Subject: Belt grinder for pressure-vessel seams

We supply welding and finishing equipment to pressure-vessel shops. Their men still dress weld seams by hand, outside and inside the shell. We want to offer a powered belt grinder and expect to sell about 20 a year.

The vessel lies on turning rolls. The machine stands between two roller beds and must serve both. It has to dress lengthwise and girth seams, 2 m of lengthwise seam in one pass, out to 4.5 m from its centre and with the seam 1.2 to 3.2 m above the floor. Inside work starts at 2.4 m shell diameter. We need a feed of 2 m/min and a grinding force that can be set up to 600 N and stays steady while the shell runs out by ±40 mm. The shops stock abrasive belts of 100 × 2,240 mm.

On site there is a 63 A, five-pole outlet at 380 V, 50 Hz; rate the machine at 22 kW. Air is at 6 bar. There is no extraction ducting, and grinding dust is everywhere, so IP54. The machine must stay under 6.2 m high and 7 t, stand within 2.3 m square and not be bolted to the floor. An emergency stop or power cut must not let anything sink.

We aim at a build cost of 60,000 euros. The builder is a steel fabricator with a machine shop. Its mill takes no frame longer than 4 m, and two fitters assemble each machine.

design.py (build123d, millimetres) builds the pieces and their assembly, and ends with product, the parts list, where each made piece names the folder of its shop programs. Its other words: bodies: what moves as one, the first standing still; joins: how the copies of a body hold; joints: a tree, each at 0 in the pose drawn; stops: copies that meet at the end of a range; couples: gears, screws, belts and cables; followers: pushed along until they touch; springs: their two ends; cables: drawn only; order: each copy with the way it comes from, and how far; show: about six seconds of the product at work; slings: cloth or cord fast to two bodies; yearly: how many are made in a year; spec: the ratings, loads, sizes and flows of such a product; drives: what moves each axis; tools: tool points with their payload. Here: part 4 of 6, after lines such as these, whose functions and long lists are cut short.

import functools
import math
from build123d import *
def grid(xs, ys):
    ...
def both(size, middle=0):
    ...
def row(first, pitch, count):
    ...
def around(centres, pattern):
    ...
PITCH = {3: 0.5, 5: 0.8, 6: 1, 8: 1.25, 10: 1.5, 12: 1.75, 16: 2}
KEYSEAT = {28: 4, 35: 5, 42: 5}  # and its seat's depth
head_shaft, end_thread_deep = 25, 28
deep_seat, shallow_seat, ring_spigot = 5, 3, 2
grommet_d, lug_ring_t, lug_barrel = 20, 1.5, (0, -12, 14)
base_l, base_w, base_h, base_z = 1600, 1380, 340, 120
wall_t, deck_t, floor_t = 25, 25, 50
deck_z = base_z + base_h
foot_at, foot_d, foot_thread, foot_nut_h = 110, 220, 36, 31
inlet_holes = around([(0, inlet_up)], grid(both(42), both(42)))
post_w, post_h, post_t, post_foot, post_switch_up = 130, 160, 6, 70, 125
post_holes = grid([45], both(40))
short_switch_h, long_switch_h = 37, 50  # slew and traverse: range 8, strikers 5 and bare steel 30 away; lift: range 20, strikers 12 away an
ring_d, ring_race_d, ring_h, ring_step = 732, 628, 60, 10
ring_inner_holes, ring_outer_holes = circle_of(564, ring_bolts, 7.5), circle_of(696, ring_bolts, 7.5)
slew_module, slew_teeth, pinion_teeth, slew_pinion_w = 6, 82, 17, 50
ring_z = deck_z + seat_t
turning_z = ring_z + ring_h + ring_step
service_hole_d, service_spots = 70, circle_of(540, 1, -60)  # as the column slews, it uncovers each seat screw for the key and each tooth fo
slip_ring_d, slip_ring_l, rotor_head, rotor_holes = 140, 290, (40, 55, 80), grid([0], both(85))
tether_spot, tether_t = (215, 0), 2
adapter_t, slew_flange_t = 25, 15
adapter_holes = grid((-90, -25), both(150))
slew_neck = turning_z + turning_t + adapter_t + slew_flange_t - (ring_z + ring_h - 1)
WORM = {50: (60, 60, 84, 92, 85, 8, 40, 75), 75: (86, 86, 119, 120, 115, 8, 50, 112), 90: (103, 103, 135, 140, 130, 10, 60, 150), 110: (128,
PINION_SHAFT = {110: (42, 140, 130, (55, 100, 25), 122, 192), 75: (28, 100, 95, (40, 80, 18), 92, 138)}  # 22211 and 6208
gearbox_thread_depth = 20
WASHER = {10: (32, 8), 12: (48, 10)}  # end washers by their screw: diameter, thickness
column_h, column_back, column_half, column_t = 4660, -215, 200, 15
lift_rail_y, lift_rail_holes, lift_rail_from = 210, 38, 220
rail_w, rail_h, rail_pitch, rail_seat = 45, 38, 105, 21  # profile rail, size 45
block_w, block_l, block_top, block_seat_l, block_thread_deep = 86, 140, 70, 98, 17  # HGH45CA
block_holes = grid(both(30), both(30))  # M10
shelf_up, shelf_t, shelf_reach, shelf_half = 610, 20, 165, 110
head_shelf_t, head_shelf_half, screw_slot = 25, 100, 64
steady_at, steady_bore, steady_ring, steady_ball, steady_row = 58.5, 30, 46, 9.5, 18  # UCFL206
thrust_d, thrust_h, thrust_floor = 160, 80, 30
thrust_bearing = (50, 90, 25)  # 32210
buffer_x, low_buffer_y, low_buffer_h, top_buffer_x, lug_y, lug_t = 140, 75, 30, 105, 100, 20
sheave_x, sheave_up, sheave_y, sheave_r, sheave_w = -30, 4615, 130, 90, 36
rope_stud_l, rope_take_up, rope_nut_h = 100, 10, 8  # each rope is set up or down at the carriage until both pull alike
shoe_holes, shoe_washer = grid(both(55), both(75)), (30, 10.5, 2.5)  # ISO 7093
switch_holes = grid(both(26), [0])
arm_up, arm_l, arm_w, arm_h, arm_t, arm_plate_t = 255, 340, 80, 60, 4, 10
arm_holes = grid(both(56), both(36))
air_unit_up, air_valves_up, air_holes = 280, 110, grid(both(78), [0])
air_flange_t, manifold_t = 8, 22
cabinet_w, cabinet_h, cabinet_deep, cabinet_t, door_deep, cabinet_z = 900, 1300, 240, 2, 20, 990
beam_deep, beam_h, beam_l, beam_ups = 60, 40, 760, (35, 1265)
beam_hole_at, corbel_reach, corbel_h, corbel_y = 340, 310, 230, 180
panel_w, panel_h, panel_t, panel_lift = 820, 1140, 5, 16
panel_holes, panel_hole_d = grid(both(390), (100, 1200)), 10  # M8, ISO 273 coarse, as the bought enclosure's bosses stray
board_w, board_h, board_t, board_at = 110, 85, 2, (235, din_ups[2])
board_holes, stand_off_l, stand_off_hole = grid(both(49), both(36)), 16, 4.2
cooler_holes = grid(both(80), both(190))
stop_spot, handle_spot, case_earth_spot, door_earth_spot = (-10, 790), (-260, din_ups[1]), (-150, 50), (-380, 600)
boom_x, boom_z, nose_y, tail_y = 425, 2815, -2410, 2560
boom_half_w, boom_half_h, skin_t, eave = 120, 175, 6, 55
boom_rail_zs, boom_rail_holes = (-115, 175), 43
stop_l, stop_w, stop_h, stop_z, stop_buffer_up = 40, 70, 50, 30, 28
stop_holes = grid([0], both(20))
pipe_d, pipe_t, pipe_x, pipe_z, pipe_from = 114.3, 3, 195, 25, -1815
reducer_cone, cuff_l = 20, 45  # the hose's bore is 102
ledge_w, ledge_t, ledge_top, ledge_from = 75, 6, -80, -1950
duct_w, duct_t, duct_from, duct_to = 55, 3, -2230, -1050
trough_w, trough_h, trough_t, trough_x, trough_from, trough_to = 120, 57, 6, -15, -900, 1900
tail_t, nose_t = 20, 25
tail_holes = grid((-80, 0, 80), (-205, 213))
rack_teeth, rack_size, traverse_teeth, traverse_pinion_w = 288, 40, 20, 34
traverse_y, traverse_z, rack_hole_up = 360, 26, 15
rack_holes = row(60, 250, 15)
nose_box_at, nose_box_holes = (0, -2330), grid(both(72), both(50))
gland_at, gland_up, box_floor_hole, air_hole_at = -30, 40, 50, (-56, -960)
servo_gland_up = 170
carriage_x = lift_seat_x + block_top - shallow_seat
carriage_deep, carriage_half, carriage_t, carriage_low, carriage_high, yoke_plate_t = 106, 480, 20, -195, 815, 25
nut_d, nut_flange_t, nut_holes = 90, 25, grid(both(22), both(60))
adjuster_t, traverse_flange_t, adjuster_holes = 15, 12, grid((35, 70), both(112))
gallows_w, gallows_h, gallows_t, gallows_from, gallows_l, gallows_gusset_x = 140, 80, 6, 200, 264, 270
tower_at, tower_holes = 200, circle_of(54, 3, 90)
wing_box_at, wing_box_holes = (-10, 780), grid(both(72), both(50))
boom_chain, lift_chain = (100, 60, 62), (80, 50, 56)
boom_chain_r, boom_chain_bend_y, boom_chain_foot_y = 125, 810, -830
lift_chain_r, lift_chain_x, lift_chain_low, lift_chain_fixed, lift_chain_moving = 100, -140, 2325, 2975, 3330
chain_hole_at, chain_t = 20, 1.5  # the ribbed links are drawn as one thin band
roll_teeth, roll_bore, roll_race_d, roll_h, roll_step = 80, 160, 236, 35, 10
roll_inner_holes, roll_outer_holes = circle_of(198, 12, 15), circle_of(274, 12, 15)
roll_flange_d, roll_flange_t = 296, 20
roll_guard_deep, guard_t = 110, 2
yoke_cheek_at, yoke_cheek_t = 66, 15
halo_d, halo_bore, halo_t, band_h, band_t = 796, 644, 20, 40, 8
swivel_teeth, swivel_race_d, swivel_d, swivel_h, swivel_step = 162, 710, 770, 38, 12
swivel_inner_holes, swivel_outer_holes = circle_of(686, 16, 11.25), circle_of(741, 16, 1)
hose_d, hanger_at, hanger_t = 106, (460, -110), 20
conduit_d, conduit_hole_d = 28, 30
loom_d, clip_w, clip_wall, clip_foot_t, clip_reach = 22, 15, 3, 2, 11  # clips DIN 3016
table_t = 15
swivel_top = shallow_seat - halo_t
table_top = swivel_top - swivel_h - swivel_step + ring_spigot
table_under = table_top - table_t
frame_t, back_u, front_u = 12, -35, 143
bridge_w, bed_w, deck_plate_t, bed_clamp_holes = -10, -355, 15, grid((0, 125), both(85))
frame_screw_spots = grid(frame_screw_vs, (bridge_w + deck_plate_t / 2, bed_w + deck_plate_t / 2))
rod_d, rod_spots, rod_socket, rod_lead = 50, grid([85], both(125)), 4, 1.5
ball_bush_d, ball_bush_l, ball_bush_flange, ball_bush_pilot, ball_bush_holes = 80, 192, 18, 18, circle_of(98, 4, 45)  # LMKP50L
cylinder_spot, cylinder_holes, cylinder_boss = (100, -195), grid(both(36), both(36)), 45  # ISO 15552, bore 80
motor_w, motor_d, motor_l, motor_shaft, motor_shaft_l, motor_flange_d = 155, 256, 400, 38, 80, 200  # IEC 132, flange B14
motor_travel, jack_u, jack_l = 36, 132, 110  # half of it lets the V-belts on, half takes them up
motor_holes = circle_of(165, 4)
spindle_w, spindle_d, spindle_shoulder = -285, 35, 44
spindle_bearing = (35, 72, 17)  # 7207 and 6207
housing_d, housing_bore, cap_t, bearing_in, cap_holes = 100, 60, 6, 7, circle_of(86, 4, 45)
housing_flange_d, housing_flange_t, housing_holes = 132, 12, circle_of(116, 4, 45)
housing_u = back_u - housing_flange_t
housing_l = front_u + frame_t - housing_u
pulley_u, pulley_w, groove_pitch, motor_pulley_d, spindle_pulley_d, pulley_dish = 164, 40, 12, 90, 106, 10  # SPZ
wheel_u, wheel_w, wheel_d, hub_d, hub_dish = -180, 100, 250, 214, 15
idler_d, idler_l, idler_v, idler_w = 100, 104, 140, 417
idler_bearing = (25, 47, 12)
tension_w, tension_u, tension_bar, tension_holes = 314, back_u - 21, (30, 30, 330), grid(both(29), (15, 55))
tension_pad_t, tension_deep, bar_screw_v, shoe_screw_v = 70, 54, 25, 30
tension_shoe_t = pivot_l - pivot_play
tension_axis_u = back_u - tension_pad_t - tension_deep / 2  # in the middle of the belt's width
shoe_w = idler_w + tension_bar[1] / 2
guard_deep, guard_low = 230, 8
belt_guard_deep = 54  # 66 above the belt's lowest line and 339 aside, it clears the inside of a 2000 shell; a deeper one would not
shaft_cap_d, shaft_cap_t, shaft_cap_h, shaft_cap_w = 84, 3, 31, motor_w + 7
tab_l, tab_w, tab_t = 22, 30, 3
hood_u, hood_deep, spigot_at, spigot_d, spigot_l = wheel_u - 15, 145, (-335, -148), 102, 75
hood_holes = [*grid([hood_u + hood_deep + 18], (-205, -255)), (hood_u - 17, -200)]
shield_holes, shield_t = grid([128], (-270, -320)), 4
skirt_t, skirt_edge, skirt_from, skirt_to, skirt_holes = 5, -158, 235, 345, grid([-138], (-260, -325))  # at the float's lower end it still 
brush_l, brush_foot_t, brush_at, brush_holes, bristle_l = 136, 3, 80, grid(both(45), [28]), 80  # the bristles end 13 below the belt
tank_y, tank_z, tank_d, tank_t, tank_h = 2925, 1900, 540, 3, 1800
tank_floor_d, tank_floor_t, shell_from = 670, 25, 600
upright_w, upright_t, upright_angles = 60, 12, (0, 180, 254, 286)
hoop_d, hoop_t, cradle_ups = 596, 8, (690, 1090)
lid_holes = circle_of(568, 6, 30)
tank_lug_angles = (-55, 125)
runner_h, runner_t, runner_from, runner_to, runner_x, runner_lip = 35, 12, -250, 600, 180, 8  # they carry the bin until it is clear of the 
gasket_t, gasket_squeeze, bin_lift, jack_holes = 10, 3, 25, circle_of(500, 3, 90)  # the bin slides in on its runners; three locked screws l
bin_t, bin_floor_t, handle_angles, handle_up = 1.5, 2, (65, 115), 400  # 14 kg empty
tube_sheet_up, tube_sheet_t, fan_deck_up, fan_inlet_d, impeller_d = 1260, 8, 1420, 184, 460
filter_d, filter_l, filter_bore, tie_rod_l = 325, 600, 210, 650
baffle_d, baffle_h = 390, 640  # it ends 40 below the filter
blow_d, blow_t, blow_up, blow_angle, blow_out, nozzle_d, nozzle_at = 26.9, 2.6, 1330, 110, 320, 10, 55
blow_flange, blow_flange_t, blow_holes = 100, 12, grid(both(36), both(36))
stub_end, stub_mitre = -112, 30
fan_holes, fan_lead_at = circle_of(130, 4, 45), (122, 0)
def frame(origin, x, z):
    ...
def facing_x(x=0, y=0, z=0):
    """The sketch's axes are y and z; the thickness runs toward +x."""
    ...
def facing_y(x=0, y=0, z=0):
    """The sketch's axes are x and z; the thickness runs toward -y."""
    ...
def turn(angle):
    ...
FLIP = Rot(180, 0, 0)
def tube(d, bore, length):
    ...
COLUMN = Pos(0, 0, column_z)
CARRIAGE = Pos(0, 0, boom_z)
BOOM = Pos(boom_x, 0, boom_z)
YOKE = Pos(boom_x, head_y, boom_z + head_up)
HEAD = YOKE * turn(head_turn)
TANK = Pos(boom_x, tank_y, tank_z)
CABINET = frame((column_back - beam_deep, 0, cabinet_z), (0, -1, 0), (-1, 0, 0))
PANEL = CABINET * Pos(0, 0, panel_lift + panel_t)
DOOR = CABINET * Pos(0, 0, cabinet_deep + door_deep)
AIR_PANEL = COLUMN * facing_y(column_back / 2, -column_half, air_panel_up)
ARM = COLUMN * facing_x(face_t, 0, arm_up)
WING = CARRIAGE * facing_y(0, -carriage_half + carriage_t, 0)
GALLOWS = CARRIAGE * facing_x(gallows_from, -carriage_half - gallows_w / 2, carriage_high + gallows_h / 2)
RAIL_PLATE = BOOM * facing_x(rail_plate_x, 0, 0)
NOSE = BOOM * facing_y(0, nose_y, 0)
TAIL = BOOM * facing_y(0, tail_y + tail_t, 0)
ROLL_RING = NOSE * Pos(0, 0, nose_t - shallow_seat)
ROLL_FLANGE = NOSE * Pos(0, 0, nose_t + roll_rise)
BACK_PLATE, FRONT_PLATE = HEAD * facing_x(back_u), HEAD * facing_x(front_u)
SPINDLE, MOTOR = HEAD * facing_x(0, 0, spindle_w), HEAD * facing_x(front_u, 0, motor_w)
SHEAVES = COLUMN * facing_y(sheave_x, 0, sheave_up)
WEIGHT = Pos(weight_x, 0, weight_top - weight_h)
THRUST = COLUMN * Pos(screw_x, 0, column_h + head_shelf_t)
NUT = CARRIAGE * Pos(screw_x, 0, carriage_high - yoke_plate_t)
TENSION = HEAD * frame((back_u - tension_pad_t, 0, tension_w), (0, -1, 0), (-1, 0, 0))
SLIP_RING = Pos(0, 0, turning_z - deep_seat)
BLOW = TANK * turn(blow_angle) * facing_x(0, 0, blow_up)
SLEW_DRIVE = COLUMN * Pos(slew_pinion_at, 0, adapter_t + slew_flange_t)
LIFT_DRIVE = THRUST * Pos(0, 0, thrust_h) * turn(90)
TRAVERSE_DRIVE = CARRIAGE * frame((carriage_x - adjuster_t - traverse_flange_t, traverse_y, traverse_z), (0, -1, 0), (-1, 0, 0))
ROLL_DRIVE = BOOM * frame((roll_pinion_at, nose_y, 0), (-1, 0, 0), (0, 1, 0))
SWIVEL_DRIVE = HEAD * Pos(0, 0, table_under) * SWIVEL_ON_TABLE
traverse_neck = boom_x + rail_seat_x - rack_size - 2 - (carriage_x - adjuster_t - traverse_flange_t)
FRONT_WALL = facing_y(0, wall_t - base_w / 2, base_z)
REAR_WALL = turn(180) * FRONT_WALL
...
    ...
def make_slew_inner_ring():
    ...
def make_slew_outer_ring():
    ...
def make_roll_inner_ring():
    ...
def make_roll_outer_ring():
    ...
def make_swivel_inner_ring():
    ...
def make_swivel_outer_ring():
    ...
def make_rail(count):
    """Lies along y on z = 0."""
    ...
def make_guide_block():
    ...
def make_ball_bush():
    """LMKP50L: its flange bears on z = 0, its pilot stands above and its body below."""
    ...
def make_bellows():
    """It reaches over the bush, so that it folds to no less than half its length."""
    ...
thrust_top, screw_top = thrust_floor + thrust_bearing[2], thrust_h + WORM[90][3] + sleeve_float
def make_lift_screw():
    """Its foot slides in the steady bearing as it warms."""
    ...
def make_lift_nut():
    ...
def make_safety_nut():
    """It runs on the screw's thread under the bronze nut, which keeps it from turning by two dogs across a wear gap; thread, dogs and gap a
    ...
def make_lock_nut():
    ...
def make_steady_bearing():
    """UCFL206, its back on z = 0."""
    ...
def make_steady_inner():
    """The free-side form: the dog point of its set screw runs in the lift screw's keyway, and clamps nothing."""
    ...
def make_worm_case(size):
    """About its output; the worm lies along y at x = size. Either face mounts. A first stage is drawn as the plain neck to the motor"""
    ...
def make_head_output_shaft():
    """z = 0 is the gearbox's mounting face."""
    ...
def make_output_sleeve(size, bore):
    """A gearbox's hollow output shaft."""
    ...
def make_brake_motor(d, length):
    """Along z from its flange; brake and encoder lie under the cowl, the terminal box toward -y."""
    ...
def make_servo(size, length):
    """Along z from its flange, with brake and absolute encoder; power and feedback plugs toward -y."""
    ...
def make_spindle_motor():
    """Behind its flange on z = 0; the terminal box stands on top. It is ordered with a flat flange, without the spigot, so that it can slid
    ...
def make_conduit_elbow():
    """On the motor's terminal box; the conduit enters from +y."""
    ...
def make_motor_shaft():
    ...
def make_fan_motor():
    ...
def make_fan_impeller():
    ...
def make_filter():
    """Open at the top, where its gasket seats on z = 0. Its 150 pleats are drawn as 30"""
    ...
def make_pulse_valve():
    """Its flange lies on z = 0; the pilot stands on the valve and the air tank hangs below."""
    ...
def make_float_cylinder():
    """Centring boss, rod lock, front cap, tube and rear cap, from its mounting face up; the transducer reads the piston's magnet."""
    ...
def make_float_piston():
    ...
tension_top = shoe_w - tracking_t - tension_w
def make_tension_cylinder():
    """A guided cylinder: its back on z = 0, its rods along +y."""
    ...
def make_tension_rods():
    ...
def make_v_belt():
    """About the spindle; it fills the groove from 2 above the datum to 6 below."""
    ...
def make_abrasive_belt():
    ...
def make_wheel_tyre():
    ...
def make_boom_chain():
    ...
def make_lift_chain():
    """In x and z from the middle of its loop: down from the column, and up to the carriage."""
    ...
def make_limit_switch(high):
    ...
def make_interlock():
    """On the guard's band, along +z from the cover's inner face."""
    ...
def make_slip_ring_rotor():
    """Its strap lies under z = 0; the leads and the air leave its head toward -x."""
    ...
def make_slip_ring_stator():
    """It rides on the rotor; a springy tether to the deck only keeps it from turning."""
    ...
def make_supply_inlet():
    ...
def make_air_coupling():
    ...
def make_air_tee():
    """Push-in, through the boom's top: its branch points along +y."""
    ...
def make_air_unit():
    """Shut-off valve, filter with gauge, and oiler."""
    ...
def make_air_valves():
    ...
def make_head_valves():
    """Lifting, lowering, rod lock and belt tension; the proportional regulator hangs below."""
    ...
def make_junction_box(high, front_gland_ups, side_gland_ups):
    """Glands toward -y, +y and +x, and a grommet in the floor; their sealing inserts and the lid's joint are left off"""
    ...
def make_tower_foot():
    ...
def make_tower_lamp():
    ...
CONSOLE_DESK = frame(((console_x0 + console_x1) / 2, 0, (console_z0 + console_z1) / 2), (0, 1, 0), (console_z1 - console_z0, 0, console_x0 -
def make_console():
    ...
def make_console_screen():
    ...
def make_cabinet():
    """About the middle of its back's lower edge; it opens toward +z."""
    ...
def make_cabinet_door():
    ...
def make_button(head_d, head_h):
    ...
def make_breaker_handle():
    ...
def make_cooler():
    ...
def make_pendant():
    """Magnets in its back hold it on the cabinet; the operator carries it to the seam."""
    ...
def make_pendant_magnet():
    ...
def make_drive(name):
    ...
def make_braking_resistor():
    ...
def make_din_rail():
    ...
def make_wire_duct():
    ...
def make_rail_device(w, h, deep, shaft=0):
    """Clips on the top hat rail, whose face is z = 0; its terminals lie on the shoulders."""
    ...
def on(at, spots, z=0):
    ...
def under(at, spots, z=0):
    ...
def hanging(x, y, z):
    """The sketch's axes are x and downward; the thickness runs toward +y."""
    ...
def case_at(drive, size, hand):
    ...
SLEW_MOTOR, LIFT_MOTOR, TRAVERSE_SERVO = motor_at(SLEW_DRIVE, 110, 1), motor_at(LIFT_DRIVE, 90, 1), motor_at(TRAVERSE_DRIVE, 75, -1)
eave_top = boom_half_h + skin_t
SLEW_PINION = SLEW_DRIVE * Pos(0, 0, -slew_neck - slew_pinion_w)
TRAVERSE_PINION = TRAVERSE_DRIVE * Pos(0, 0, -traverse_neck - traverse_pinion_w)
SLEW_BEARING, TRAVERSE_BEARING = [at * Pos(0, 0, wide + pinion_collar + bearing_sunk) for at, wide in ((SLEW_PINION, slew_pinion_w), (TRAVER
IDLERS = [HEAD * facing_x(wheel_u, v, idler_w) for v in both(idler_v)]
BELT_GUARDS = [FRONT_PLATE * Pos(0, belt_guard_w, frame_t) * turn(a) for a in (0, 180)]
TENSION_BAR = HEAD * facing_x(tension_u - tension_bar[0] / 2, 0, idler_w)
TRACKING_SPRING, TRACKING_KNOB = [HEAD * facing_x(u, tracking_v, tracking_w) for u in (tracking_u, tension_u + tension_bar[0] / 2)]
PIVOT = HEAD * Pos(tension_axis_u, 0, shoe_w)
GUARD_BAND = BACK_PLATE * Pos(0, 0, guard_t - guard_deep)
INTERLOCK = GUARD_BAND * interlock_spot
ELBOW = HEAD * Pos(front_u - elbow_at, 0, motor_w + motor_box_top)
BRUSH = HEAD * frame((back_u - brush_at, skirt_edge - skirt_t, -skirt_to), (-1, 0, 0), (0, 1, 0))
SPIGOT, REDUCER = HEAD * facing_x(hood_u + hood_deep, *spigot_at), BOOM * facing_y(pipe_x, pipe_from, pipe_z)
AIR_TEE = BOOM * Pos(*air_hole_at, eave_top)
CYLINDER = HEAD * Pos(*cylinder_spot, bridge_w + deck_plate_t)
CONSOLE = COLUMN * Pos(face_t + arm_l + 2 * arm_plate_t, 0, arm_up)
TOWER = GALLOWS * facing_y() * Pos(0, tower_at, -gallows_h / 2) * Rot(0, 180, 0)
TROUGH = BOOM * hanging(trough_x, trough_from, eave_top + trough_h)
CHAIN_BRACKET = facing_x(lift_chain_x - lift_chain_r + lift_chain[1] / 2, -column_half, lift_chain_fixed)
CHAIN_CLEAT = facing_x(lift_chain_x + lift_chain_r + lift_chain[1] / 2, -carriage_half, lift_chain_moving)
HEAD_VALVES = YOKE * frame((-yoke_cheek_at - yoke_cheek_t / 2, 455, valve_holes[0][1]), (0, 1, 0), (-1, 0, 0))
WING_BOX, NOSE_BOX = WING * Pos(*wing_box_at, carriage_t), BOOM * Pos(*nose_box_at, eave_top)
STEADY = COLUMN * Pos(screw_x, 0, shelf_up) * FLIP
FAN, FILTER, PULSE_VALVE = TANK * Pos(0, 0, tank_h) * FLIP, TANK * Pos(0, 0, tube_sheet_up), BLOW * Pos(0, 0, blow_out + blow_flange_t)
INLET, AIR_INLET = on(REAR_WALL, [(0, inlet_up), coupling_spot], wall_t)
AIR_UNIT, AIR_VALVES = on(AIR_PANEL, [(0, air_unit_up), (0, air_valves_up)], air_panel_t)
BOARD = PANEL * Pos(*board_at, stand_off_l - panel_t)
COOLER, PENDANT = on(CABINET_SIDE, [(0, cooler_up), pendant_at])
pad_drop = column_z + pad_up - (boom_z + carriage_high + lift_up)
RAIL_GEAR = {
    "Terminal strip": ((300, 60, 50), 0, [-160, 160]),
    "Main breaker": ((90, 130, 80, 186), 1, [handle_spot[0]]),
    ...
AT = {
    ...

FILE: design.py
    "Idler axle": IDLERS,
    "Idler bearing inner": [at * Pos(0, 0, z) for at in IDLERS for z in (0, wheel_w - idler_bearing[2])],
    "Idler bearing outer": [at * Pos(0, 0, z) for at in IDLERS for z in (0, wheel_w - idler_bearing[2])],
    "Guard tab": [BACK_PLATE * tab * Pos(0, 0, -tab_t) for tab in guard_tabs] + [FRONT_PLATE * tab * Pos(0, 0, frame_t) for tab in belt_tabs],
    "Belt guard band": BELT_GUARDS,
    "Cover tab": [GUARD_BAND * at for at in cover_tabs],
    "Cover knob": under(GUARD_BAND, plan(cover_tabs, tab_hole), -guard_t),
    "Hose cuff": [SPIGOT * Pos(0, 0, spigot_l - cuff_l), REDUCER * Pos(0, 0, reducer_cone)],
    "Collector upright": [TANK * turn(a) * Pos(tank_d / 2, 0, tank_floor_t) for a in upright_angles],
    "Collector hoop": [TANK * Pos(0, 0, up) for up in (shell_from, tank_h - hoop_t)],
    "Collector cradle": [TANK * Pos(0, 0, up) for up in cradle_ups],
    "Collector lug": [TANK * turn(a) * facing_y(tank_d / 2, hoop_t / 2, cradle_ups[1] + hoop_t) for a in tank_lug_angles],
    "Bin runner": [TANK * facing_x(x - runner_t / 2, 0, tank_floor_t) for x in both(runner_x)],
    "Bin handle": [TANK * turn(a) * Pos(bin_d / 2, 0, handle_up) for a in handle_angles],
    "Bin lock nut": under(TANK, jack_holes),
}


def key_in(shaft, d, at, length):
    return shaft * frame((d / 2 - KEYSEAT[d], 0, at + length / 2), (0, 1, 0), (1, 0, 0))


WHEEL_KEY, PULLEY_KEY = [key_in(SPINDLE, spindle_d, *seat) for seat in spindle_keys]

SLEW_KEY = key_in(SLEW_PINION, PINION_SHAFT[110][0], *pinion_key(110, slew_pinion_w, slew_neck))
TRAVERSE_KEY = key_in(TRAVERSE_PINION, PINION_SHAFT[75][0], *pinion_key(75, traverse_pinion_w, traverse_neck))


# Washers on oversize holes and slots: thread, and places
PLAIN_WASHER = {10: (20, 10.5, 2), 12: (24, 13, 2.5), 16: (30, 17, 3)}  # ISO 7089
WASHERS = {
    "Adapter washer": (16, on(SLEW_DRIVE, adapter_holes, -slew_flange_t)),
    "Steady washer": (12, on(STEADY, grid([0], both(steady_at)), 13)),
    "Adjuster washer": (10, on(TRAVERSE_DRIVE, adjuster_holes, -traverse_flange_t)),
    "Motor washer": (10, on(MOTOR, motor_holes, frame_t)),
    "Filter washer": (12, under(FILTER, [(0, 0)], -filter_l)),
}
AT.update({name: places for name, (_, places) in WASHERS.items()})


def on_washers(name):
    return through(name, [(0, 0)], PLAIN_WASHER[WASHERS[name][0]][2])


def through(piece, spots, z):
    """The same screws in every copy of a piece."""
    return [place for at in AT[piece] for place in on(at, spots, z)]


# Screws: standard, thread, length, and the faces that their heads bear on. Cap screws are class 12.9, the others 10.9.
# End screws, rope sockets and all screws of the head go in with medium thread lock; the hubs are keyed, so no torque reaches an end screw.
CAP, SUNK, BUTTON, HEX = "ISO4762", "ISO10642", "ISO7380", "ISO4017"
chain_screw_spots = both(chain_hole_at)
SCREWS = {
    "Post screw": (CAP, 10, 25, through("Switch post", post_holes, post_t)),
    "Slew switch screw": (CAP, 5, 16, through("Slew switch", switch_holes, 8)),
    "Inlet screw": (CAP, 6, 20, on(REAR_WALL, inlet_holes, wall_t + 8)),
    "Seat screw": (CAP, 16, 70, on(Pos(0, 0, ring_z + ring_h - 17), ring_inner_holes)),
    "Ring bolt": (HEX, 16, 120, on(COLUMN, ring_outer_holes)),
    "Slip ring screw": (CAP, 8, 20, under(SLIP_RING, rotor_holes, -8)),
    "Tether screw": (CAP, 6, 12, on(Pos(0, 0, deck_z), [tether_spot], tether_t)),
    "Slew gearbox screw": (SUNK, 10, 55, under(SLEW_DRIVE, gearbox_holes(110), -adapter_t - slew_flange_t)),
    "Adapter screw": (HEX, 16, 60, on_washers("Adapter washer")),
    "Large end screw": (SUNK, 12, 30, through("Large end washer", [(0, 0)], WASHER[12][1])),
    "Small end screw": (SUNK, 10, 30, through("Small end washer", [(0, 0)], WASHER[10][1])),
    "Lift rail screw": (CAP, 12, 40, through("Lift rail", grid([0], row(rail_pitch / 2, rail_pitch, lift_rail_holes)), rail_seat)),
    "Steady screw": (CAP, 12, 35, on_washers("Steady washer")),
    "Thrust screw": (CAP, 10, 120, under(THRUST, gearbox_holes(90), -head_shelf_t)),
    "Shoe screw": (CAP, 10, 45, through("Shoe washer", [(0, 0)], shoe_washer[2])),
    "Arm screw": (CAP, 10, 25, on(ARM, arm_holes, arm_plate_t)),
    "Console screw": (CAP, 10, 25, under(ARM, arm_holes, arm_plate_t + arm_l)),
    "Air screw": (CAP, 6, 16, on(AIR_UNIT, air_holes, air_flange_t)),
    "Air valve screw": (CAP, 6, 30, on(AIR_VALVES, air_holes, manifold_t)),
    "Cabinet screw": (CAP, 8, 16, on(CABINET, grid(both(beam_hole_at), beam_ups), cabinet_t)),
    "Cooler screw": (CAP, 6, 12, under(COOLER, cooler_holes, -cabinet_t)),
    "Panel screw": (CAP, 8, 16, on(PANEL, panel_holes)),
    "Drive screw": (CAP, 5, 10, on(PANEL, [spot for spots in drive_holes.values() for spot in spots], 4)),
    "Board screw": (CAP, 3, 8, on(BOARD, board_holes, board_t)),
    "Top hat screw": (BUTTON, 5, 8, on(PANEL, din_holes, 1) + on(PANEL, duct_holes, 2)),
    "Lift block screw": (CAP, 10, 30, through("Lift block", block_holes, block_top + carriage_t - shallow_seat)),
    "Boom block screw": (CAP, 10, 30, through("Boom block", block_holes, block_top + carriage_t - shallow_seat)),
    "Nut screw": (CAP, 10, 45, on(NUT, nut_holes, yoke_plate_t)),
    "Carriage switch screw": (CAP, 5, 20, through("Lift switch", switch_holes, 8) + through("Traverse switch", switch_holes, 8)),
    "Traverse gearbox screw": (SUNK, 8, 40, under(TRAVERSE_DRIVE, gearbox_holes(75), -adjuster_t - traverse_flange_t)),
    "Adjuster screw": (HEX, 10, 30, on_washers("Adjuster washer")),
    "Wing box screw": (CAP, 6, 16, on(WING_BOX, wing_box_holes, 5)),
    "Tower screw": (CAP, 5, 12, on(TOWER, tower_holes, 6)),
    "Lift chain screw": (CAP, 6, 10, under(CHAIN_BRACKET, grid(both(chain_hole_at, column_half - carriage_half - lift_chain[0] / 2), [30]), -chain_t)
                         + under(CHAIN_CLEAT, grid(both(chain_hole_at, -lift_chain[0] / 2), [30]), -chain_t)),
    "Boom chain screw": (CAP, 6, 8, on(TROUGH * facing_y(), grid(chain_screw_spots, [boom_chain_foot_y - 30 - trough_from]), chain_t)
                         + on(GALLOWS * facing_y(), grid([-30], both(chain_hole_at, boom_chain_x - gallows_from)), gallows_h / 2 + chain_t)),
    "Boom rail screw": (CAP, 12, 35, through("Boom rail", grid([0], row(rail_pitch / 2, rail_pitch, boom_rail_holes)), rail_seat)),
    "Rack screw": (CAP, 10, 55, [place for at in AT["Rack"] for place in under(at, grid(rack_holes, [rack_hole_up]))]),
    "Stop screw": (CAP, 12, 65, through("End stop", stop_holes, stop_h)),
    "Nose box screw": (CAP, 6, 12, on(NOSE_BOX, nose_box_holes, 5)),
    "Tail bolt": (HEX, 16, 40, on(TAIL, tail_holes, tail_t)),
    "Roll gearbox screw": (SUNK, 8, 40, under(ROLL_DRIVE, gearbox_holes(50), -nose_t)),
    "Roll ring screw": (CAP, 10, 45, on(ROLL_RING, roll_inner_holes, roll_h - 11)),
    "Roll guard screw": (BUTTON, 6, 12, [NOSE * at * Pos(0, 0, guard_t) for at in roll_guard_screws]),
    "Yoke screw": (CAP, 10, 45, on(ROLL_FLANGE, roll_outer_holes, roll_flange_t)),
    "Head valve screw": (CAP, 6, 30, on(HEAD_VALVES, grid(both(40), [0]), manifold_t)),
    "Swivel ring screw": (CAP, 8, 40, on(YOKE, swivel_inner_holes)),
    "Swivel gearbox screw": (SUNK, 8, 30, under(SWIVEL_DRIVE, gearbox_holes(50), -table_t)),
    "Table screw": (SUNK, 8, 40, under(HEAD, swivel_outer_holes, table_under)),
    "Bush screw": (CAP, 8, 30, under(HEAD, around(rod_spots, ball_bush_holes), table_under - ball_bush_flange)),
    "Piston screw": (CAP, 12, 35, under(HEAD, [cylinder_spot], table_under)),
    "Hood screw": (CAP, 6, 16, under(HEAD, hood_holes, table_under - tab_t)),
    "Cylinder screw": (SUNK, 10, 30, under(CYLINDER, cylinder_holes, -deck_plate_t)),
    "Rod screw": (CAP, 12, 35, on(HEAD, rod_spots, bridge_w + deck_plate_t) + under(HEAD, rod_spots, bed_w)),
    "Front screw": (CAP, 8, 30, on(FRONT_PLATE, frame_screw_spots, frame_t)),
    "Back screw": (CAP, 8, 30, under(BACK_PLATE, frame_screw_spots)),
    "Motor screw": (CAP, 10, 25, on_washers("Motor washer")),
    "Jack screw": (HEX, 12, jack_l, under(HEAD, [(jack_u, 0)], motor_w - motor_flange_d / 2 - jack_l)),
    "Housing screw": (CAP, 8, 25, under(SPINDLE, housing_holes, housing_u)),
    "Wheel cap screw": (SUNK, 5, 16, under(SPINDLE, cap_holes, housing_u - cap_t)),
    "Pulley cap screw": (SUNK, 5, 16, on(SPINDLE, cap_holes, housing_u + housing_l + cap_t)),
    "Tension screw": (CAP, 8, 130, on(TENSION, tension_holes, tension_deep - 6)),
    "Tension shoe screw": (SUNK, 8, 30, on(HEAD, grid([tension_axis_u], both(shoe_screw_v)), shoe_w)),
    "Bar screw": (CAP, 8, 30, on(HEAD, grid([tension_u], both(bar_screw_v)), shoe_w + tension_shoe_t)),
    "Axle screw": (SUNK, 10, 50, on(TENSION_BAR, grid(both(idler_v), [0]), tension_bar[0])),
    "Guard screw": (BUTTON, 6, 12, under(BACK_PLATE, plan(guard_tabs, tab_hole), -tab_t)),
    "Clip screw": (CAP, 6, 16, through("Conduit clip", [(0, 0)], clip_foot_t)),
    "Interlock screw": (BUTTON, 5, 10, under(INTERLOCK * facing_x(), interlock_holes, -guard_t)),
    "Belt guard screw": (BUTTON, 6, 12, on(FRONT_PLATE, plan(belt_tabs, tab_hole), frame_t + tab_t)),
    "Shield screw": (BUTTON, 6, 12, under(BACK_PLATE, shield_holes, -shield_t) + under(BACK_PLATE, skirt_holes, -skirt_t)),
    "Skirt screw": (BUTTON, 5, 8, on(BRUSH, brush_holes, brush_foot_t)),
    "Bin screw": (HEX, 12, 100, under(TANK, jack_holes, bin_from - 100)),
    "Earth screw": (CAP, 6, 10, through("Earth lug", [(0, 0)], lug_ring_t)),
    "Pulse valve screw": (CAP, 8, 20, on(PULSE_VALVE, blow_holes, 10)),
    "Fan screw": (CAP, 8, 20, on(TANK, fan_holes, tank_h + hoop_t)),
    "Lid screw": (HEX, 8, 16, on(TANK, lid_holes, tank_h + hoop_t)),
}
AT.update({name: places for name, (*_, places) in SCREWS.items()})


def copies(name, piece):
    return [at * piece for at in AT[name]]


def screws(name):
    return copies(name, make_screw(*SCREWS[name][:3]))


def washers(name):
    return copies(name, tube(*PLAIN_WASHER[WASHERS[name][0]]))


if __name__ == "__main__":
    striker, short_switch, short_buffer = make_striker(), make_limit_switch(short_switch_h), make_buffer(low_buffer_h)
    guide_block, shelf_gusset = make_guide_block(), make_shelf_gusset()
    assembly = Compound(children=[
        Pos(0, 0, deck_z - deck_t) * make_deck(),  # Deck-1
        Pos(0, 0, base_z) * make_base_floor(),  # Base floor-1
        FRONT_WALL * make_front_wall(),  # Front wall-1
        REAR_WALL * make_rear_wall(),  # Rear wall-1
        *copies("Side wall", make_side_wall()),  # Side wall
        *copies("Long rib", make_long_rib()),  # Long rib
        *copies("Inner rib", make_inner_rib()),  # Inner rib
        *copies("Outer rib", make_outer_rib()),  # Outer rib
        *copies("Outrigger sole", make_outrigger_sole()),  # Outrigger sole
        *copies("Outrigger cheek", make_outrigger_cheek()),  # Outrigger cheek
        *copies("Levelling foot", make_levelling_foot()),  # Levelling foot
        *copies("Foot nut", make_nut(foot_thread, 55, foot_nut_h)),  # Foot nut
        *copies("Foot lock nut", make_nut(foot_thread, 55, foot_nut_h)),  # Foot lock nut
        Pos(0, 0, deck_z) * make_ring_seat(),  # Ring seat-1
        *copies("Switch post", make_switch_post()),  # Switch post
        AIR_INLET * make_air_coupling(),  # Air coupling-1
        *copies("Slew switch", short_switch),  # Slew switch
        INLET * make_supply_inlet(),  # Supply inlet-1
        Pos(0, 0, ring_z) * make_slew_inner_ring(),  # Slew inner ring-1
        Pos(0, 0, ring_z + ring_step) * make_slew_outer_ring(),  # Slew outer ring-1
        *copies("Ring nut", make_nut(16, 24, 14.8)),  # Ring nut
        Pos(0, 0, turning_z) * make_turning_plate(),  # Turning plate-1
        *copies("Slew striker", striker),  # Slew striker
        SLIP_RING * make_slip_ring_rotor(),  # Slip ring rotor-1
        SLIP_RING * make_slip_ring_stator(),  # Slip ring stator-1
        *copies("Cable bush", make_cable_bush()),  # Cable bush
        COLUMN * Pos(*service_spots[0]) * make_service_plug(),  # Service plug-1
        SLEW_DRIVE * Pos(0, 0, -adapter_t - slew_flange_t) * make_slew_adapter(),  # Slew adapter-1
        SLEW_DRIVE * make_slew_housing(),  # Slew housing-1
        SLEW_BEARING * make_inner_race(*PINION_SHAFT[110][3]),  # Slew pinion bearing inner-1
        SLEW_BEARING * make_outer_race(*PINION_SHAFT[110][3]),  # Slew pinion bearing outer-1
        case_at(SLEW_DRIVE, 110, 1) * make_worm_case(110),  # Slew gearbox-1
        SLEW_MOTOR * make_brake_motor(156, 300),  # Slew motor-1
        SLEW_DRIVE * make_output_sleeve(110, PINION_SHAFT[110][0]),  # Slew output shaft-1
        SLEW_PINION * make_slew_pinion(),  # Slew pinion-1
        SLEW_KEY * make_key(*PINION_SHAFT[110][:2]),  # Slew key-1
        COLUMN * facing_x() * make_column_face(),  # Column face-1
        COLUMN * facing_x(column_back) * make_column_back(),  # Column back-1
        *copies("Column side", make_column_side()),  # Column side
        *copies("Column gusset", make_column_gusset()),  # Column gusset
        *copies("Rail bar", make_rail_bar()),  # Rail bar
        *copies("Lift shoulder", make_lift_shoulder()),  # Lift shoulder
        *copies("Shelf gusset", shelf_gusset),  # Shelf gusset
        *copies("Buffer pad", make_buffer_pad()),  # Buffer pad
        *copies("Lifting lug", make_lifting_lug()),  # Lifting lug
        *copies("Cabinet beam", make_cabinet_beam()),  # Cabinet beam
        *copies("Cabinet corbel", make_cabinet_corbel()),  # Cabinet corbel
        *copies("Lift striker", striker),  # Lift striker
        COLUMN * Pos(0, 0, column_h) * make_head_shelf(),  # Head shelf-1
        COLUMN * Pos(0, 0, shelf_up) * make_foot_shelf(),  # Foot shelf-1
        AIR_PANEL * make_air_panel(),  # Air panel-1
        CHAIN_BRACKET * make_chain_bracket(),  # Chain bracket-1
        *copies("Lift rail", make_rail(lift_rail_holes)),  # Lift rail
        *copies("Lower buffer", short_buffer),  # Lower buffer
        *copies("Upper buffer", make_buffer(pad_drop)),  # Upper buffer
        THRUST * make_thrust_housing(),  # Thrust housing-1
        THRUST * Pos(0, 0, thrust_floor) * make_outer_race(*thrust_bearing),  # Thrust bearing cup-1
        THRUST * Pos(0, 0, thrust_floor) * make_inner_race(*thrust_bearing),  # Thrust bearing cone-1
        THRUST * Pos(0, 0, thrust_top) * make_lock_nut(),  # Screw lock nut-1
        THRUST * turn(90) * make_lift_screw(),  # Lift screw-1
        NUT * make_lift_nut(),  # Lift nut-1
        NUT * Pos(0, 0, -nut_flange_t - 80) * make_safety_nut(),  # Safety nut-1
        STEADY * make_steady_bearing(),  # Steady bearing-1
        STEADY * make_steady_inner(),  # Steady bearing inner-1
        case_at(LIFT_DRIVE, 90, 1) * make_worm_case(90),  # Lift gearbox-1
        LIFT_MOTOR * make_brake_motor(196, 330),  # Lift motor-1
        LIFT_DRIVE * make_output_sleeve(90, 38),  # Lift output sleeve-1
        SHEAVES * make_sheave_axle(),  # Sheave axle-1
        SHEAVES * Pos(0, 0, sheave_w / 2 + 0.5 - sheave_y) * make_middle_spacer(),  # Middle spacer-1
        *copies("Sheave", make_sheave()),  # Sheave
        *copies("Sheave bush", make_sheave_bush()),  # Sheave bush
        *copies("Outer spacer", make_outer_spacer()),  # Outer spacer
        *copies("Weight shoe", make_weight_shoe()),  # Weight shoe
        WEIGHT * make_counterweight(),  # Counterweight-1
        *copies("Shoe washer", tube(*shoe_washer)),  # Shoe washer
        *copies("Weight rope socket", make_rope_socket()),  # Weight rope socket
        *copies("Carriage rope socket", make_rope_stud()),  # Carriage rope socket
        *copies("Rope lock nut", make_nut(16, 24, rope_nut_h)),  # Rope lock nut
        AIR_UNIT * make_air_unit(),  # Air service unit-1
        AIR_VALVES * make_air_valves(),  # Air valves-1
        ARM * Pos(0, 0, arm_plate_t) * make_console_arm(),  # Console arm-1
        *copies("Arm plate", make_arm_plate()),  # Arm plate
        CONSOLE * make_console(),  # Console-1
        CONSOLE * CONSOLE_DESK * make_console_screen(),  # Console screen-1
        CABINET * make_cabinet(),  # Cabinet-1
        CABINET * make_cabinet_door(),  # Cabinet door-1
        *copies("Push button", make_button(24, 14)),  # Push button
        DOOR * Pos(*stop_spot) * make_button(40, 30),  # Stop button-1
        DOOR * Pos(*handle_spot) * make_breaker_handle(),  # Breaker handle-1
        COOLER * make_cooler(),  # Cooler-1
        PENDANT * make_pendant(),  # Pendant-1
        *copies("Pendant magnet", make_pendant_magnet()),  # Pendant magnet
        PANEL * Pos(0, 0, -panel_t) * make_mounting_panel(),  # Mounting panel-1
        *copies("Board stand-off", make_stand_off()),  # Board stand-off
        BOARD * make_brake_board(),  # Brake board-1
        *copies("Top hat rail", make_din_rail()),  # Top hat rail
        *copies("Wire duct", make_wire_duct()),  # Wire duct
        *copies("Spindle inverter", make_drive("Spindle inverter")),  # Spindle inverter
        *copies("Axis inverter", make_drive("Axis inverter")),  # Axis inverter
        *copies("Servo drive", make_drive("Servo drive")),  # Servo drive
        *copies("Braking resistor", make_braking_resistor()),  # Braking resistor
        *copies("Terminal strip", make_rail_device(*RAIL_GEAR["Terminal strip"][0])),  # Terminal strip
        *copies("Main breaker", make_rail_device(*RAIL_GEAR["Main breaker"][0])),  # Main breaker
        *copies("Contactor", make_rail_device(*RAIL_GEAR["Contactor"][0])),  # Contactor
        *copies("Fan starter", make_rail_device(*RAIL_GEAR["Fan starter"][0])),  # Fan starter
        *copies("Spindle breaker", make_rail_device(*RAIL_GEAR["Spindle breaker"][0])),  # Spindle breaker
        *copies("Breaker", make_rail_device(*RAIL_GEAR["Breaker"][0])),  # Breaker
        *copies("Control breaker", make_rail_device(*RAIL_GEAR["Control breaker"][0])),  # Control breaker
        *copies("Power supply", make_rail_device(*RAIL_GEAR["Power supply"][0])),  # Power supply
        *copies("PLC", make_rail_device(*RAIL_GEAR["PLC"][0])),  # PLC
        *copies("Safety relay", make_rail_device(*RAIL_GEAR["Safety relay"][0])),  # Safety relay
        CARRIAGE * facing_x(carriage_x) * make_carriage_back(),  # Carriage back-1
        CARRIAGE * facing_x(carriage_x + carriage_deep - carriage_t) * make_carriage_front(),  # Carriage front-1
        CARRIAGE * Pos(0, 0, carriage_high - yoke_plate_t) * make_carriage_top(),  # Carriage top-1
        CARRIAGE * Pos(0, 0, carriage_low) * make_carriage_bottom(),  # Carriage bottom-1
        CARRIAGE * facing_y(0, carriage_half) * make_carriage_wall(),  # Carriage wall-1
        WING * make_carriage_wing(),  # Carriage wing-1
        GALLOWS * make_chain_gallows(),  # Chain gallows-1
        GALLOWS * Pos(0, 0, gallows_l) * make_gallows_cap(),  # Gallows cap-1
        CARRIAGE * frame((gallows_gusset_x, -carriage_half, carriage_high), (0, -1, 0), (1, 0, 0)) * shelf_gusset,  # Gallows gusset-1
        *copies("Stop lug", make_stop_lug()),  # Stop lug
        CHAIN_CLEAT * make_chain_cleat(),  # Chain cleat-1
        *copies("Lift block", guide_block),  # Lift block
        *copies("Boom block", guide_block),  # Boom block
        *copies("Lift switch", make_limit_switch(long_switch_h)),  # Lift switch
        *copies("Traverse switch", short_switch),  # Traverse switch
        WING_BOX * make_junction_box(85, [gland_up], [gland_up]),  # Carriage junction box-1
        TOWER * make_tower_foot(),  # Tower foot-1
        TOWER * Pos(0, 0, 105) * make_tower_lamp(),  # Green lamp-1
        TOWER * Pos(0, 0, 153) * make_tower_lamp(),  # Amber lamp-1
        TOWER * Pos(0, 0, 201) * make_tower_lamp(),  # Red lamp-1
        TRAVERSE_DRIVE * Pos(0, 0, -adjuster_t - traverse_flange_t) * make_adjuster_plate(),  # Adjuster plate-1
        TRAVERSE_DRIVE * make_traverse_housing(),  # Traverse housing-1
        TRAVERSE_BEARING * make_inner_race(*PINION_SHAFT[75][3]),  # Traverse bearing inner-1
        TRAVERSE_BEARING * make_outer_race(*PINION_SHAFT[75][3]),  # Traverse bearing outer-1
        case_at(TRAVERSE_DRIVE, 75, -1) * make_worm_case(75),  # Traverse gearbox-1
        TRAVERSE_SERVO * make_servo(110, 240),  # Traverse servo-1
        TRAVERSE_DRIVE * make_output_sleeve(75, PINION_SHAFT[75][0]),  # Traverse output shaft-1
        TRAVERSE_PINION * make_traverse_pinion(),  # Traverse pinion-1
        TRAVERSE_KEY * make_key(*PINION_SHAFT[75][:2]),  # Traverse key-1
        facing_y(lift_chain_x, -carriage_half - lift_chain[0] / 2, lift_chain_low) * make_lift_chain(),  # Lift energy chain-1
        facing_x(boom_chain_x, 0, boom_z) * make_boom_chain(),  # Boom energy chain-1
        RAIL_PLATE * make_rail_plate(),  # Rail plate-1
        BOOM * facing_x(boom_half_w - skin_t) * make_boom_web(),  # Boom web-1
        BOOM * Pos(0, 0, -boom_half_h) * make_boom_bottom(),  # Boom bottom-1
        BOOM * Pos(0, 0, boom_half_h) * make_boom_top(),  # Boom top-1
        *copies("Diaphragm", make_diaphragm()),  # Diaphragm
        *copies("Keel gusset", make_keel_gusset()),  # Keel gusset
        *copies("Eave gusset", make_eave_gusset()),  # Eave gusset
        *copies("Pipe saddle", make_pipe_saddle()),  # Pipe saddle
        *copies("Rack", make_rack()),  # Rack
        *copies("End stop", make_end_stop()),  # End stop
        *copies("Traverse buffer", short_buffer),  # Traverse buffer
        *copies("Boom striker", striker),  # Boom striker
        BOOM * Pos(boom_half_w, ledge_from, ledge_top - ledge_t) * make_pipe_ledge(),  # Pipe ledge-1
        BOOM * facing_y(pipe_x, tail_y, pipe_z) * make_dust_pipe(),  # Dust pipe-1
        REDUCER * make_pipe_reducer(),  # Pipe reducer-1
        AIR_TEE * make_air_tee(),  # Air tee-1
        BOOM * hanging(boom_half_w + eave - duct_w / 2 - 5, duct_from, eave_top + duct_w) * make_cable_duct(),  # Cable duct-1
        TROUGH * make_chain_trough(),  # Chain trough-1
        TAIL * make_tail_plate(),  # Tail plate-1

        NOSE * make_nose_plate(),  # Nose plate-1
        *copies("Roll stop", make_roll_stop()),  # Roll stop
        *copies("Boom shoulder", make_boom_shoulder()),  # Boom shoulder
        *copies("Boom rail", make_rail(boom_rail_holes)),  # Boom rail
        NOSE_BOX * make_junction_box(220, [], [gland_up, servo_gland_up]),  # Head junction box-1
        *copies("Head gearbox", make_worm_case(50)),  # Head gearbox
        *copies("Head servo", make_servo(80, 170)),  # Head servo
        *copies("Head output shaft", make_head_output_shaft()),  # Head output shaft
        *copies("Head pinion", make_head_pinion()),  # Head pinion
        *copies("Small end washer", make_small_end_washer()),  # Small end washer
        *copies("Large end washer", make_large_end_washer()),  # Large end washer
        ROLL_RING * make_roll_inner_ring(),  # Roll inner ring-1
        ROLL_RING * Pos(0, 0, roll_step) * make_roll_outer_ring(),  # Roll outer ring-1
        NOSE * Pos(0, 0, roll_guard_deep) * FLIP * make_roll_guard(),  # Roll guard-1
        ROLL_FLANGE * make_roll_flange(),  # Roll flange-1
        YOKE * Pos(0, 0, -halo_t) * make_ring_plate(),  # Ring plate-1
        YOKE * Pos(0, 0, -halo_t - band_h) * turn(90) * make_ring_band(),  # Ring band-1
        *copies("Upper cheek", make_upper_cheek()),  # Upper cheek
        *copies("Lower cheek", make_lower_cheek()),  # Lower cheek
        YOKE * facing_x(-yoke_cheek_t / 2) * make_conduit_arm(),  # Conduit arm-1
        YOKE * facing_y(0, hanger_t / 2) * make_hose_hanger(),  # Hose hanger-1
        HEAD_VALVES * make_head_valves(),  # Head valves-1
        YOKE * Pos(0, 0, swivel_top - swivel_h) * make_swivel_inner_ring(),  # Swivel inner ring-1
        HEAD * Pos(0, 0, table_top - ring_spigot) * make_swivel_outer_ring(),  # Swivel outer ring-1
        HEAD * Pos(0, 0, table_under) * make_swivel_table(),  # Swivel table-1
        *copies("Ball bush", make_ball_bush()),  # Ball bush
        *copies("Guide rod", make_guide_rod()),  # Guide rod
        *copies("Rod post", make_rod_post()),  # Rod post
        *copies("Bellows", make_bellows()),  # Bellows
        HEAD * Pos(0, 0, table_under - tab_t) * make_hood_roof(),  # Hood roof-1
        HEAD * facing_x(hood_u) * make_hood_far_side(),  # Hood far side-1
        HEAD * facing_x(hood_u + hood_deep - guard_t) * make_hood_near_side(),  # Hood near side-1
        HEAD * facing_x(hood_u + guard_t) * make_hood_wrap(),  # Hood wrap-1
        SPIGOT * make_hood_spigot(),  # Hood spigot-1
        *copies("Hose cuff", make_hose_cuff()),  # Hose cuff
        CYLINDER * make_float_cylinder(),  # Float cylinder-1
        CYLINDER * make_float_piston(),  # Float piston-1
        HEAD * Pos(0, 0, bridge_w) * make_slide_bridge(),  # Slide bridge-1
        HEAD * Pos(0, 0, bed_w) * make_slide_bed(),  # Slide bed-1
        FRONT_PLATE * make_front_plate(),  # Front plate-1
        BACK_PLATE * make_back_plate(),  # Back plate-1
        MOTOR * FLIP * make_spindle_motor(),  # Spindle motor-1
        MOTOR * make_motor_shaft(),  # Spindle motor shaft-1
        ELBOW * make_conduit_elbow(),  # Conduit elbow-1
        HEAD * Pos(jack_u, 0, bridge_w + deck_plate_t) * make_nut(12, 18, 6),  # Jack lock nut-1
        MOTOR * Pos(0, 0, pulley_u - front_u) * make_motor_pulley(),  # Motor pulley-1
        SPINDLE * Pos(0, 0, housing_u) * make_spindle_housing(),  # Spindle housing-1
        SPINDLE * make_spindle(),  # Spindle-1
        *copies("Wheel bearing inner", make_inner_race(*spindle_bearing)),  # Wheel bearing inner
        *copies("Wheel bearing outer", make_outer_race(*spindle_bearing)),  # Wheel bearing outer
        SPINDLE * Pos(0, 0, floating_u) * make_inner_race(*spindle_bearing),  # Pulley bearing inner-1
        SPINDLE * Pos(0, 0, floating_u) * make_outer_race(*spindle_bearing),  # Pulley bearing outer-1
        SPINDLE * Pos(0, 0, housing_u) * FLIP * make_wheel_cap(),  # Wheel cap-1
        SPINDLE * Pos(0, 0, housing_u + housing_l) * make_pulley_cap(),  # Pulley cap-1
        SPINDLE * Pos(0, 0, hub_face_u) * make_wheel_sleeve(),  # Wheel sleeve-1
        SPINDLE * Pos(0, 0, sleeve_u) * make_pulley_sleeve(),  # Pulley sleeve-1
        WHEEL_KEY * make_key(spindle_d, spindle_keys[0][1]),  # Wheel key-1
        PULLEY_KEY * make_key(spindle_d, spindle_keys[1][1]),  # Pulley key-1
        SPINDLE * Pos(0, 0, pulley_u) * make_spindle_pulley(),  # Spindle pulley-1
        *copies("V-belt", make_v_belt()),  # V-belt
        SPINDLE * Pos(0, 0, wheel_u) * make_wheel_hub(),  # Wheel hub-1
        SPINDLE * Pos(0, 0, wheel_u) * make_wheel_tyre(),  # Wheel tyre-1
        SPINDLE * Pos(0, 0, wheel_u) * make_abrasive_belt(),  # Abrasive belt-1
        TENSION * make_tension_pad(),  # Tension pad-1
        HEAD * Pos(0, 0, tension_w + tension_top) * make_tracking_plate(),  # Tracking plate-1
        HEAD * Pos(0, 0, shoe_w) * make_tension_shoe(),  # Tension shoe-1
        PIVOT * make_pivot_screw(),  # Pivot screw-1
        TRACKING_SPRING * make_tracking_spring(),  # Tracking spring-1
        TRACKING_KNOB * make_star_knob(40, 8, 80, 30),  # Tracking knob-1
        TENSION * make_tension_cylinder(),  # Tension cylinder-1
        TENSION * make_tension_rods(),  # Tension rods-1
        TENSION_BAR * make_tension_bar(),  # Tension bar-1
        *copies("Idler", make_idler()),  # Idler
        *copies("Idler axle", make_idler_axle()),  # Idler axle
        *copies("Idler bearing inner", make_inner_race(*idler_bearing)),  # Idler bearing inner
        *copies("Idler bearing outer", make_outer_race(*idler_bearing)),  # Idler bearing outer
        GUARD_BAND * make_guard_band(),  # Guard band-1
        BACK_PLATE * Pos(0, 0, -guard_deep) * make_guard_cover(),  # Guard cover-1
        *copies("Cover tab", make_cover_tab()),  # Cover tab
        *copies("Cover knob", make_star_knob(32, 6, 10, 10)),  # Cover knob
        INTERLOCK * make_interlock(),  # Guard interlock-1
        *copies("Belt guard band", make_belt_guard_band()),  # Belt guard band
        BELT_GUARDS[0] * Pos(0, 0, belt_guard_deep - guard_t) * make_belt_guard_cover(),  # Belt guard cover-1
        FRONT_PLATE * Pos(0, shaft_cap_w, frame_t + belt_guard_deep) * make_shaft_cap(),  # Shaft cap-1
        *copies("Guard tab", make_guard_tab()),  # Guard tab
        BACK_PLATE * FLIP * make_spark_shield(),  # Spark shield-1
        BACK_PLATE * FLIP * make_skirt_plate(),  # Skirt plate-1
        BRUSH * make_strip_brush(),  # Strip brush-1
        TANK * make_collector_floor(),  # Collector floor-1
        TANK * Pos(0, 0, shell_from) * make_collector_shell(),  # Collector shell-1
        *copies("Collector upright", make_collector_upright()),  # Collector upright
        *copies("Collector hoop", make_collector_hoop()),  # Collector hoop
        *copies("Collector cradle", make_collector_cradle()),  # Collector cradle
        *copies("Collector lug", make_collector_lug()),  # Collector lug
        *copies("Bin runner", make_bin_runner()),  # Bin runner
        TAIL * Pos(0, 0, -tail_t) * make_collector_mount(),  # Collector mount-1
        TANK * facing_y(pipe_x, stub_end, inlet_over_floor) * make_inlet_stub(),  # Inlet stub-1
        TANK * Pos(0, 0, shell_from) * make_bin_seat(),  # Bin seat-1
        TANK * Pos(0, 0, shell_from - gasket_t) * make_bin_gasket(),  # Bin gasket-1
        TANK * Pos(0, 0, bin_from) * make_bin_floor(),  # Bin floor-1
        TANK * Pos(0, 0, bin_from + bin_floor_t) * turn(90) * make_bin_shell(),  # Bin shell-1
        TANK * Pos(0, 0, shell_from - gasket_t + gasket_squeeze - tank_t) * make_bin_rim(),  # Bin rim-1
        *copies("Bin handle", make_bin_handle()),  # Bin handle
        *copies("Bin lock nut", make_nut(12, 18, 10.8)),  # Bin lock nut
        TANK * Pos(0, 0, tube_sheet_up) * make_tube_sheet(),  # Tube sheet-1
        TANK * Pos(0, 0, tube_sheet_up - baffle_h) * turn(180) * make_spark_baffle(),  # Spark baffle-1
        FILTER * make_filter(),  # Filter cartridge-1
        FILTER * Pos(0, 0, tube_sheet_t + 15) * make_tie_rod(),  # Tie rod-1
        FILTER * Pos(0, 0, tube_sheet_t) * make_nut(12, 18, 10.8),  # Tie rod nut-1
        AT["Filter washer"][0] * Pos(0, 0, PLAIN_WASHER[12][2]) * make_wing_nut(),  # Filter wing nut-1
        BLOW * make_blow_tube(),  # Blow tube-1
        BLOW * Pos(0, 0, blow_out) * make_blow_flange(),  # Blow flange-1
        PULSE_VALVE * make_pulse_valve(),  # Pulse valve-1
        TANK * Pos(0, 0, fan_deck_up) * make_fan_deck(),  # Fan deck-1
        TANK * Pos(0, 0, tank_h) * make_collector_lid(),  # Collector lid-1
        FAN * make_fan_motor(),  # Fan motor-1
        FAN * make_fan_impeller(),  # Fan impeller-1
        *washers("Adapter washer"),  # Adapter washer
        *washers("Steady washer"),  # Steady washer
        *washers("Adjuster washer"),  # Adjuster washer
        *washers("Motor washer"),  # Motor washer
        *washers("Filter washer"),  # Filter washer
        *copies("Earth lug", make_earth_lug()),  # Earth lug
        *copies("Grommet", make_grommet()),  # Grommet
        *copies("Loom clip", make_cable_clip(loom_d)),  # Loom clip
        *copies("Conduit clip", make_cable_clip(conduit_d)),  # Conduit clip
        *copies("Clip nut", make_clip_nut()),  # Clip nut
        *screws("Post screw"),  # Post screw
        *screws("Slew switch screw"),  # Slew switch screw
        *screws("Inlet screw"),  # Inlet screw
        *screws("Seat screw"),  # Seat screw
        *screws("Ring bolt"),  # Ring bolt
        *screws("Slip ring screw"),  # Slip ring screw
        *screws("Tether screw"),  # Tether screw
        *screws("Slew gearbox screw"),  # Slew gearbox screw
        *screws("Adapter screw"),  # Adapter screw
        *screws("Large end screw"),  # Large end screw
        *screws("Small end screw"),  # Small end screw
        *screws("Lift rail screw"),  # Lift rail screw
        *screws("Steady screw"),  # Steady screw
        *screws("Thrust screw"),  # Thrust screw
        *screws("Shoe screw"),  # Shoe screw
        *screws("Arm screw"),  # Arm screw
        *screws("Console screw"),  # Console screw
        *screws("Air screw"),  # Air screw
        *screws("Air valve screw"),  # Air valve screw
        *screws("Cabinet screw"),  # Cabinet screw
        *screws("Cooler screw"),  # Cooler screw
        *screws("Panel screw"),  # Panel screw
        *screws("Drive screw"),  # Drive screw
        *screws("Board screw"),  # Board screw
        *screws("Top hat screw"),  # Top hat screw
        *screws("Lift block screw"),  # Lift block screw
        *screws("Boom block screw"),  # Boom block screw
        *screws("Nut screw"),  # Nut screw
        *screws("Carriage switch screw"),  # Carriage switch screw
        *screws("Traverse gearbox screw"),  # Traverse gearbox screw
        *screws("Adjuster screw"),  # Adjuster screw
        *screws("Wing box screw"),  # Wing box screw
        *screws("Tower screw"),  # Tower screw
        *screws("Lift chain screw"),  # Lift chain screw
        *screws("Boom chain screw"),  # Boom chain screw
        *screws("Boom rail screw"),  # Boom rail screw
        *screws("Rack screw"),  # Rack screw
        *screws("Stop screw"),  # Stop screw
        *screws("Nose box screw"),  # Nose box screw
        *screws("Tail bolt"),  # Tail bolt
        *screws("Roll gearbox screw"),  # Roll gearbox screw
        *screws("Roll ring screw"),  # Roll ring screw
        *screws("Roll guard screw"),  # Roll guard screw
        *screws("Yoke screw"),  # Yoke screw
        *screws("Head valve screw"),  # Head valve screw
        *screws("Swivel ring screw"),  # Swivel ring screw
        *screws("Swivel gearbox screw"),  # Swivel gearbox screw
        *screws("Table screw"),  # Table screw
        *screws("Bush screw"),  # Bush screw
        *screws("Piston screw"),  # Piston screw
        *screws("Hood screw"),  # Hood screw
        *screws("Cylinder screw"),  # Cylinder screw
        *screws("Rod screw"),  # Rod screw
        *screws("Front screw"),  # Front screw
        *screws("Back screw"),  # Back screw
        *screws("Motor screw"),  # Motor screw
        *screws("Jack screw"),  # Jack screw
        *screws("Housing screw"),  # Housing screw
        *screws("Wheel cap screw"),  # Wheel cap screw
        *screws("Pulley cap screw"),  # Pulley cap screw
        *screws("Tension screw"),  # Tension screw
        *screws("Tension shoe screw"),  # Tension shoe screw
        *screws("Bar screw"),  # Bar screw
        *screws("Axle screw"),  # Axle screw
        *screws("Guard screw"),  # Guard screw
        *screws("Interlock screw"),  # Interlock screw
        *screws("Clip screw"),  # Clip screw
        *screws("Belt guard screw"),  # Belt guard screw
        *screws("Shield screw"),  # Shield screw
        *screws("Skirt screw"),  # Skirt screw
        *screws("Bin screw"),  # Bin screw
        *screws("Earth screw"),  # Earth screw
        *screws("Pulse valve screw"),  # Pulse valve screw
        *screws("Fan screw"),  # Fan screw
        *screws("Lid screw"),  # Lid screw
    ])


# ---------------------------------------------------------------- The product
def every(*names):
    """The copies of the pieces named; a copy's own name stands for itself."""
    return [copy for name in names for copy in ([name] if name[-1].isdigit() else [f"{name}-{k + 1}" for k in range(len(AT.get(name, "1")))])]


def some(name, *numbers):
    return [f"{name}-{n}" for n in numbers]


def point(at, x=0, y=0, z=0):
    return [round(v, 3) for v in (at * Pos(x, y, z)).position]


def way(at, x=0, y=0, z=1):
    return [round(v, 6) for v in (at * Pos(x, y, z)).position - at.position]


def made(material, finish, *names):
    return {name: {"folder": name.lower().replace(" ", "_"), "material": material, "finish": finish} for name in names}


def unit(title, **more):
    """The parts of one bought unit: each is (name, finish, grams), and then its threads."""
    def parts(*entries):
        return {name: {"bought": title, "finish": finish, "grams": grams, **({"threads": rest[0]} if rest else {}), **more} for name, finish, grams, *rest in entries}
    return parts


def threads(d, spots, z0, z1, at=Location(), male=False, pitch=None):
    return [{"male": male, "d": d, "pitch": pitch or PITCH[d], "from": point(at, x, y, z0), "to": point(at, x, y, z1)} for x, y in spots]


def case_threads(size):
    thick, thread = WORM[size][3], WORM[size][5]
    return [t for side in (Location(), FLIP) for t in threads(thread, gearbox_holes(size), thick / 2, thick / 2 - gearbox_thread_depth, side)]


def end_thread(d, tip, depth=end_thread_deep):
    return threads(d, MIDDLE, tip, tip + depth)


MIDDLE = [(0, 0)]
GREEN, YELLOW, STEEL, BLACK = "#a3cfc6 paint", "#f0c419 paint", "steel", "black plastic"
DARK, BLUE, GREY, WHITE = "#55525a paint", "#46689b paint", "#c9c9cb paint", "#e8e8ec paint"
S235, S355, C45 = "mild steel S235", "structural steel S355", "steel C45"
M36 = dict(d=foot_thread, spots=MIDDLE, pitch=4)

pieces = {
    **made(S235, GREEN, "Deck", "Base floor", "Long rib", "Inner rib", "Outer rib", "Ring seat", "Switch post"),
    **made(S235, YELLOW, "Front wall", "Rear wall", "Side wall", "Outrigger sole", "Outrigger cheek"),
